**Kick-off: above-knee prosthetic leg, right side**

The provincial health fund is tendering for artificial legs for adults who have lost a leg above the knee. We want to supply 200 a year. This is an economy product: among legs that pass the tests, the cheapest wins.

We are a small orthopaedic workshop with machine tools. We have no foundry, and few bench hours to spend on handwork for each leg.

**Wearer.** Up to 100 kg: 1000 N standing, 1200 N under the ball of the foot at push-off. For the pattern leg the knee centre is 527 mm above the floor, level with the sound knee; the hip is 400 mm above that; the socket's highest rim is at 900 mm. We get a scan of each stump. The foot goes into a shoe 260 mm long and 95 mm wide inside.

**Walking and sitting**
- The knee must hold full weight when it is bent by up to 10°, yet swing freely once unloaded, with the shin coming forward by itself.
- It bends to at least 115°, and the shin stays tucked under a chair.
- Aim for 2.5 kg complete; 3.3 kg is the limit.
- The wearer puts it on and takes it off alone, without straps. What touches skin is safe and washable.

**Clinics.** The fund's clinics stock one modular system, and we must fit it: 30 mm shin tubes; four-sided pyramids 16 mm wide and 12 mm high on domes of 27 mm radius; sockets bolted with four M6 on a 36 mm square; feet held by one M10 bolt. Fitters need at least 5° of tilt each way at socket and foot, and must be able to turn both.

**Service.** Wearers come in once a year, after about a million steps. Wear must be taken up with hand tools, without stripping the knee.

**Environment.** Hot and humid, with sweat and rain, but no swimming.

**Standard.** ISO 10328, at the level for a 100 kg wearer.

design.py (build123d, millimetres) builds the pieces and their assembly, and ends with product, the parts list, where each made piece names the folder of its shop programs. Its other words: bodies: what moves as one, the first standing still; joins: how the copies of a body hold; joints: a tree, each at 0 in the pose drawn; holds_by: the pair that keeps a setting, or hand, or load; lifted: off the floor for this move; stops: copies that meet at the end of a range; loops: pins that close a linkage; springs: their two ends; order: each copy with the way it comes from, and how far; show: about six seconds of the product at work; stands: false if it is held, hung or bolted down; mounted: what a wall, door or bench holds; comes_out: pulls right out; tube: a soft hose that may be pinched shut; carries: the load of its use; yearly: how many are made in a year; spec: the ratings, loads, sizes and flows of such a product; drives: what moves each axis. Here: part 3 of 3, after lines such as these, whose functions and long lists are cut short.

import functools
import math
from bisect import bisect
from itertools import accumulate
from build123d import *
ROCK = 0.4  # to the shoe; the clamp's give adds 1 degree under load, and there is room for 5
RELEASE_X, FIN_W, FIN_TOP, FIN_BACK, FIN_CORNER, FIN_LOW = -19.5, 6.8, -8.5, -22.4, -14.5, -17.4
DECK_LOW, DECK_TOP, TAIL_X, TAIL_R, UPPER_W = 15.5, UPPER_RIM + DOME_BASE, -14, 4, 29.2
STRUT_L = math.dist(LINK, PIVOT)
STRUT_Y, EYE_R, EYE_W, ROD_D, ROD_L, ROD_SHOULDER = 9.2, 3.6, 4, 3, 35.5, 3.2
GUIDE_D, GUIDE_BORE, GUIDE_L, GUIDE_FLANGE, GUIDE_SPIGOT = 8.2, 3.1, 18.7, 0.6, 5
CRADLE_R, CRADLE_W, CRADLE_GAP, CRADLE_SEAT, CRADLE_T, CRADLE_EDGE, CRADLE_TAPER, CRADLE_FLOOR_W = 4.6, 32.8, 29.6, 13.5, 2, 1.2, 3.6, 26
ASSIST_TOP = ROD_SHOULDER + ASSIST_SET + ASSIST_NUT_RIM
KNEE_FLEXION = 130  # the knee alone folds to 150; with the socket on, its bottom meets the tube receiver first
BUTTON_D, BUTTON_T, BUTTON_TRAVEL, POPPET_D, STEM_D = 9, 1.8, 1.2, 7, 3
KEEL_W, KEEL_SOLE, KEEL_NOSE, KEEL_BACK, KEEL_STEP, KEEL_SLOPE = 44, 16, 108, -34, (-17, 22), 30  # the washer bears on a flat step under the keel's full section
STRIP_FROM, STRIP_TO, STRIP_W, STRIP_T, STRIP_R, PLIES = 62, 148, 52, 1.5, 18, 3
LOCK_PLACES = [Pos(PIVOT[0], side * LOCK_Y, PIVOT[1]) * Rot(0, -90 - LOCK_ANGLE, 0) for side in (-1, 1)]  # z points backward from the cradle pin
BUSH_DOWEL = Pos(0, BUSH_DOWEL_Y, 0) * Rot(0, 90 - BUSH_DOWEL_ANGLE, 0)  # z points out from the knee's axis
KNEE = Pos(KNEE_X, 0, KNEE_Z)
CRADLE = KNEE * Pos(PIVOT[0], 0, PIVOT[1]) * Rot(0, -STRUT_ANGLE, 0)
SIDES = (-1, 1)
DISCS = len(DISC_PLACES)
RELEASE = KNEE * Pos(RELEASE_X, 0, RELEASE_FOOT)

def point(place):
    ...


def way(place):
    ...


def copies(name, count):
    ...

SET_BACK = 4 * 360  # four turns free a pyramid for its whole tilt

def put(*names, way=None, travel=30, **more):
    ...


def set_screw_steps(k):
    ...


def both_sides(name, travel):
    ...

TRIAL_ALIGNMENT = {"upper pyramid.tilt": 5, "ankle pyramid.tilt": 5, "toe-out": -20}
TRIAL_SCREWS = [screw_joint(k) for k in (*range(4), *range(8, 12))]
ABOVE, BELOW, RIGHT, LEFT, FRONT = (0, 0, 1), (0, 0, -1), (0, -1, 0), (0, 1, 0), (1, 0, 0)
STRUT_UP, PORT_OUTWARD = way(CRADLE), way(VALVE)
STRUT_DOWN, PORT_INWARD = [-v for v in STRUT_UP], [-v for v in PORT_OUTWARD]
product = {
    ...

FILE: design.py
    "springs": [
        {"copy": "Release spring-1", "from": ["brake block", point(RELEASE)], "to": ["upper body", point(KNEE * Pos(RELEASE_X, 0, DECK_LOW))]},
        *[{"copy": f"Assist spring-{k + 1}", "from": ["cradle", point(CRADLE * Pos(0, side * STRUT_Y, GUIDE_FLANGE - CRADLE_SEAT))], "to": ["link", point(CRADLE * Pos(0, side * STRUT_Y, STRUT_L - ASSIST_TOP))]} for k, side in enumerate(SIDES)],
    ],
    "order": [
        put("Keel-1"),
        *[put(name, way=BELOW) for name in copies("Toe strip", PLIES)],
        put(*copies("Strip screw", 2), way=BELOW),
        put("Heel wedge-1", way=BELOW, travel=60),
        put("Foot shell-1", way=ABOVE, travel=80),
        {"group": "foot adapter", "steps": [put("Foot adapter-1"), put("Foot dowel-1", way=BELOW)]},
        put("@foot adapter", way=ABOVE),
        put("Foot washer-1", way=BELOW, travel=50),
        put("Foot bolt-1", way=BELOW, travel=80),
        put("Sole plug-1", way=BELOW),
        put("Tube clamp-1", way=ABOVE),
        *set_screw_steps(2),
        put("Collar-1", way=ABOVE),
        {"group": "tube", "steps": [put("Tube-1"), put("Tube receiver-1", way=ABOVE, travel=40)]},
        put("@tube", way=ABOVE, travel=40),
        put("Collar screw-1", way=RIGHT),

        {"group": "brake", "steps": [
            put("Brake block-1"),
            put("Brake bush-1", way=RIGHT, travel=40),
            put("Bush dowel-1", way=way(BUSH_DOWEL)),
            *both_sides("Pin bush", 20),
            put("Link bush-1", way=RIGHT),
            put("Brake shoe-1", way=RIGHT),
            {"group": "friction", "steps": [put("Friction screw-1"), *[put(name, way=ABOVE) for name in copies("Disc spring", DISCS)[::-1]]]},
            put("@friction", way=BELOW),
            {"group": "release", "steps": [put("Release stud-1"), put("Release washer-1", way=BELOW), put("Release adjuster-1", way=BELOW)]},
            put("@release", way=ABOVE),
            put("Release spring-1", way=ABOVE),
            {"group": "rocker", "steps": [put("Upper body-1"), put("Play screw-1", way=FRONT), put("Play wedge-1", path=[[0, 0, -6], [-40, 0, 0]])]},
            put("@rocker", way=ABOVE, travel=50),
            put("Brake pin-1", way=RIGHT, travel=40),
            put("Assist rod-1", way=RIGHT),
            put("Link pin-1", way=LEFT),
            put("Assist rod-2", way=LEFT),
            put(*copies("Assist nut", 2), way=STRUT_DOWN, travel=40),
            *both_sides("Thrust washer", 20),
            put(*copies("Assist spring", 2), way=STRUT_DOWN, travel=40),
            {"group": "cradle", "steps": [put("Cradle-1"), put(*copies("Spring guide", 2), way=STRUT_UP)]},
            put("@cradle", way=STRUT_DOWN, travel=40),
        ]},
        {"group": "knee", "steps": [
            put("Fork-1"),
            put("Bumper-1", way=ABOVE, travel=40),
            put("@brake", way=STRUT_UP, travel=90),
            put("Axle-1", way=RIGHT, travel=50),
            *both_sides("Axle key", 20),
            *both_sides("Key screw", 20),
            *both_sides("Cradle pin", 20),
            *[{"group": f"lock {k + 1}", "steps": [put(f"Lock screw-{k + 1}"), put(f"Lock nut-{k + 1}", way=[-v for v in way(place)])]} for k, place in enumerate(LOCK_PLACES)],
            *[put(f"@lock {k + 1}", way=way(place)) for k, place in enumerate(LOCK_PLACES)],
            put("Cap-1", way=FRONT, travel=40),
            put("Cap screw-1", way=FRONT),
        ]},
        put("@knee", way=ABOVE),
        *set_screw_steps(1),
        {"group": "socket", "steps": [
            put("Socket-1"),
            put("Anchor plate-1", way=ABOVE, travel=330),
            put("Socket plate-1", way=BELOW),
            put(*copies("Socket screw", 4), way=BELOW, travel=40),
            put("Socket receiver-1", way=BELOW),
            put("Pinch screw-1", way=RIGHT),
            put("End pad-1", way=ABOVE, travel=320),
            put("Valve seat-1", path=[[25 * v for v in PORT_INWARD], [0, 0, 300]]),
            {"group": "valve", "steps": [put("Valve core-1", "Valve button-1", "Valve ring-1"), put("Valve seal-1", way=PORT_INWARD)]},
            put("@valve", way=PORT_OUTWARD),
        ]},
        put("@socket", way=ABOVE),
        *set_screw_steps(0),
    ],
    "show": [
        {"move": {"brake": ROCK}, "seconds": 0.3},
        {"move": {"brake": 0}, "seconds": 0.3},
        {"move": {"knee": 60}, "seconds": 0.7},
        {"move": {"knee": 0}, "seconds": 0.6},
        {"move": {"knee": KNEE_FLEXION - 5}, "seconds": 1.4},
        {"move": {"knee": 0}, "seconds": 1.2},
        {"move": dict.fromkeys(TRIAL_SCREWS, SET_BACK), "seconds": 0.3},
        {"move": TRIAL_ALIGNMENT, "seconds": 0.7},
        {"move": dict.fromkeys(TRIAL_ALIGNMENT, 0), "seconds": 0.7},
        {"move": dict.fromkeys(TRIAL_SCREWS, 0), "seconds": 0.3},
        {"move": {"valve button": BUTTON_TRAVEL}, "seconds": 0.2},
        {"move": {"valve button": 0}, "seconds": 0.2},
        {"move": {"valve ring": 90}, "seconds": 0.3},
        {"move": {"valve ring": 0}, "seconds": 0.3},
    ],
    "drives": [],  # a passive leg: the wearer's hip and weight work it
    "stands": False,
    "mounted": ["Socket-1"],  # held by suction on the wearer's thigh, not bolted
    "carries": [{"on": ["Keel-1"], "newtons": 1000, "way": [0, 0, 1]}],
    "spec": {
        "grams": 2500,
        "size": [None, None, 900],
        "loads": [{"on": "Keel-1", "newtons": 1200, "way": [0, 0, 1], "at": [KEEL_NOSE - 10, 0, KEEL_SOLE + 3]}],  # a 100 kg wearer pushing off
    },
}
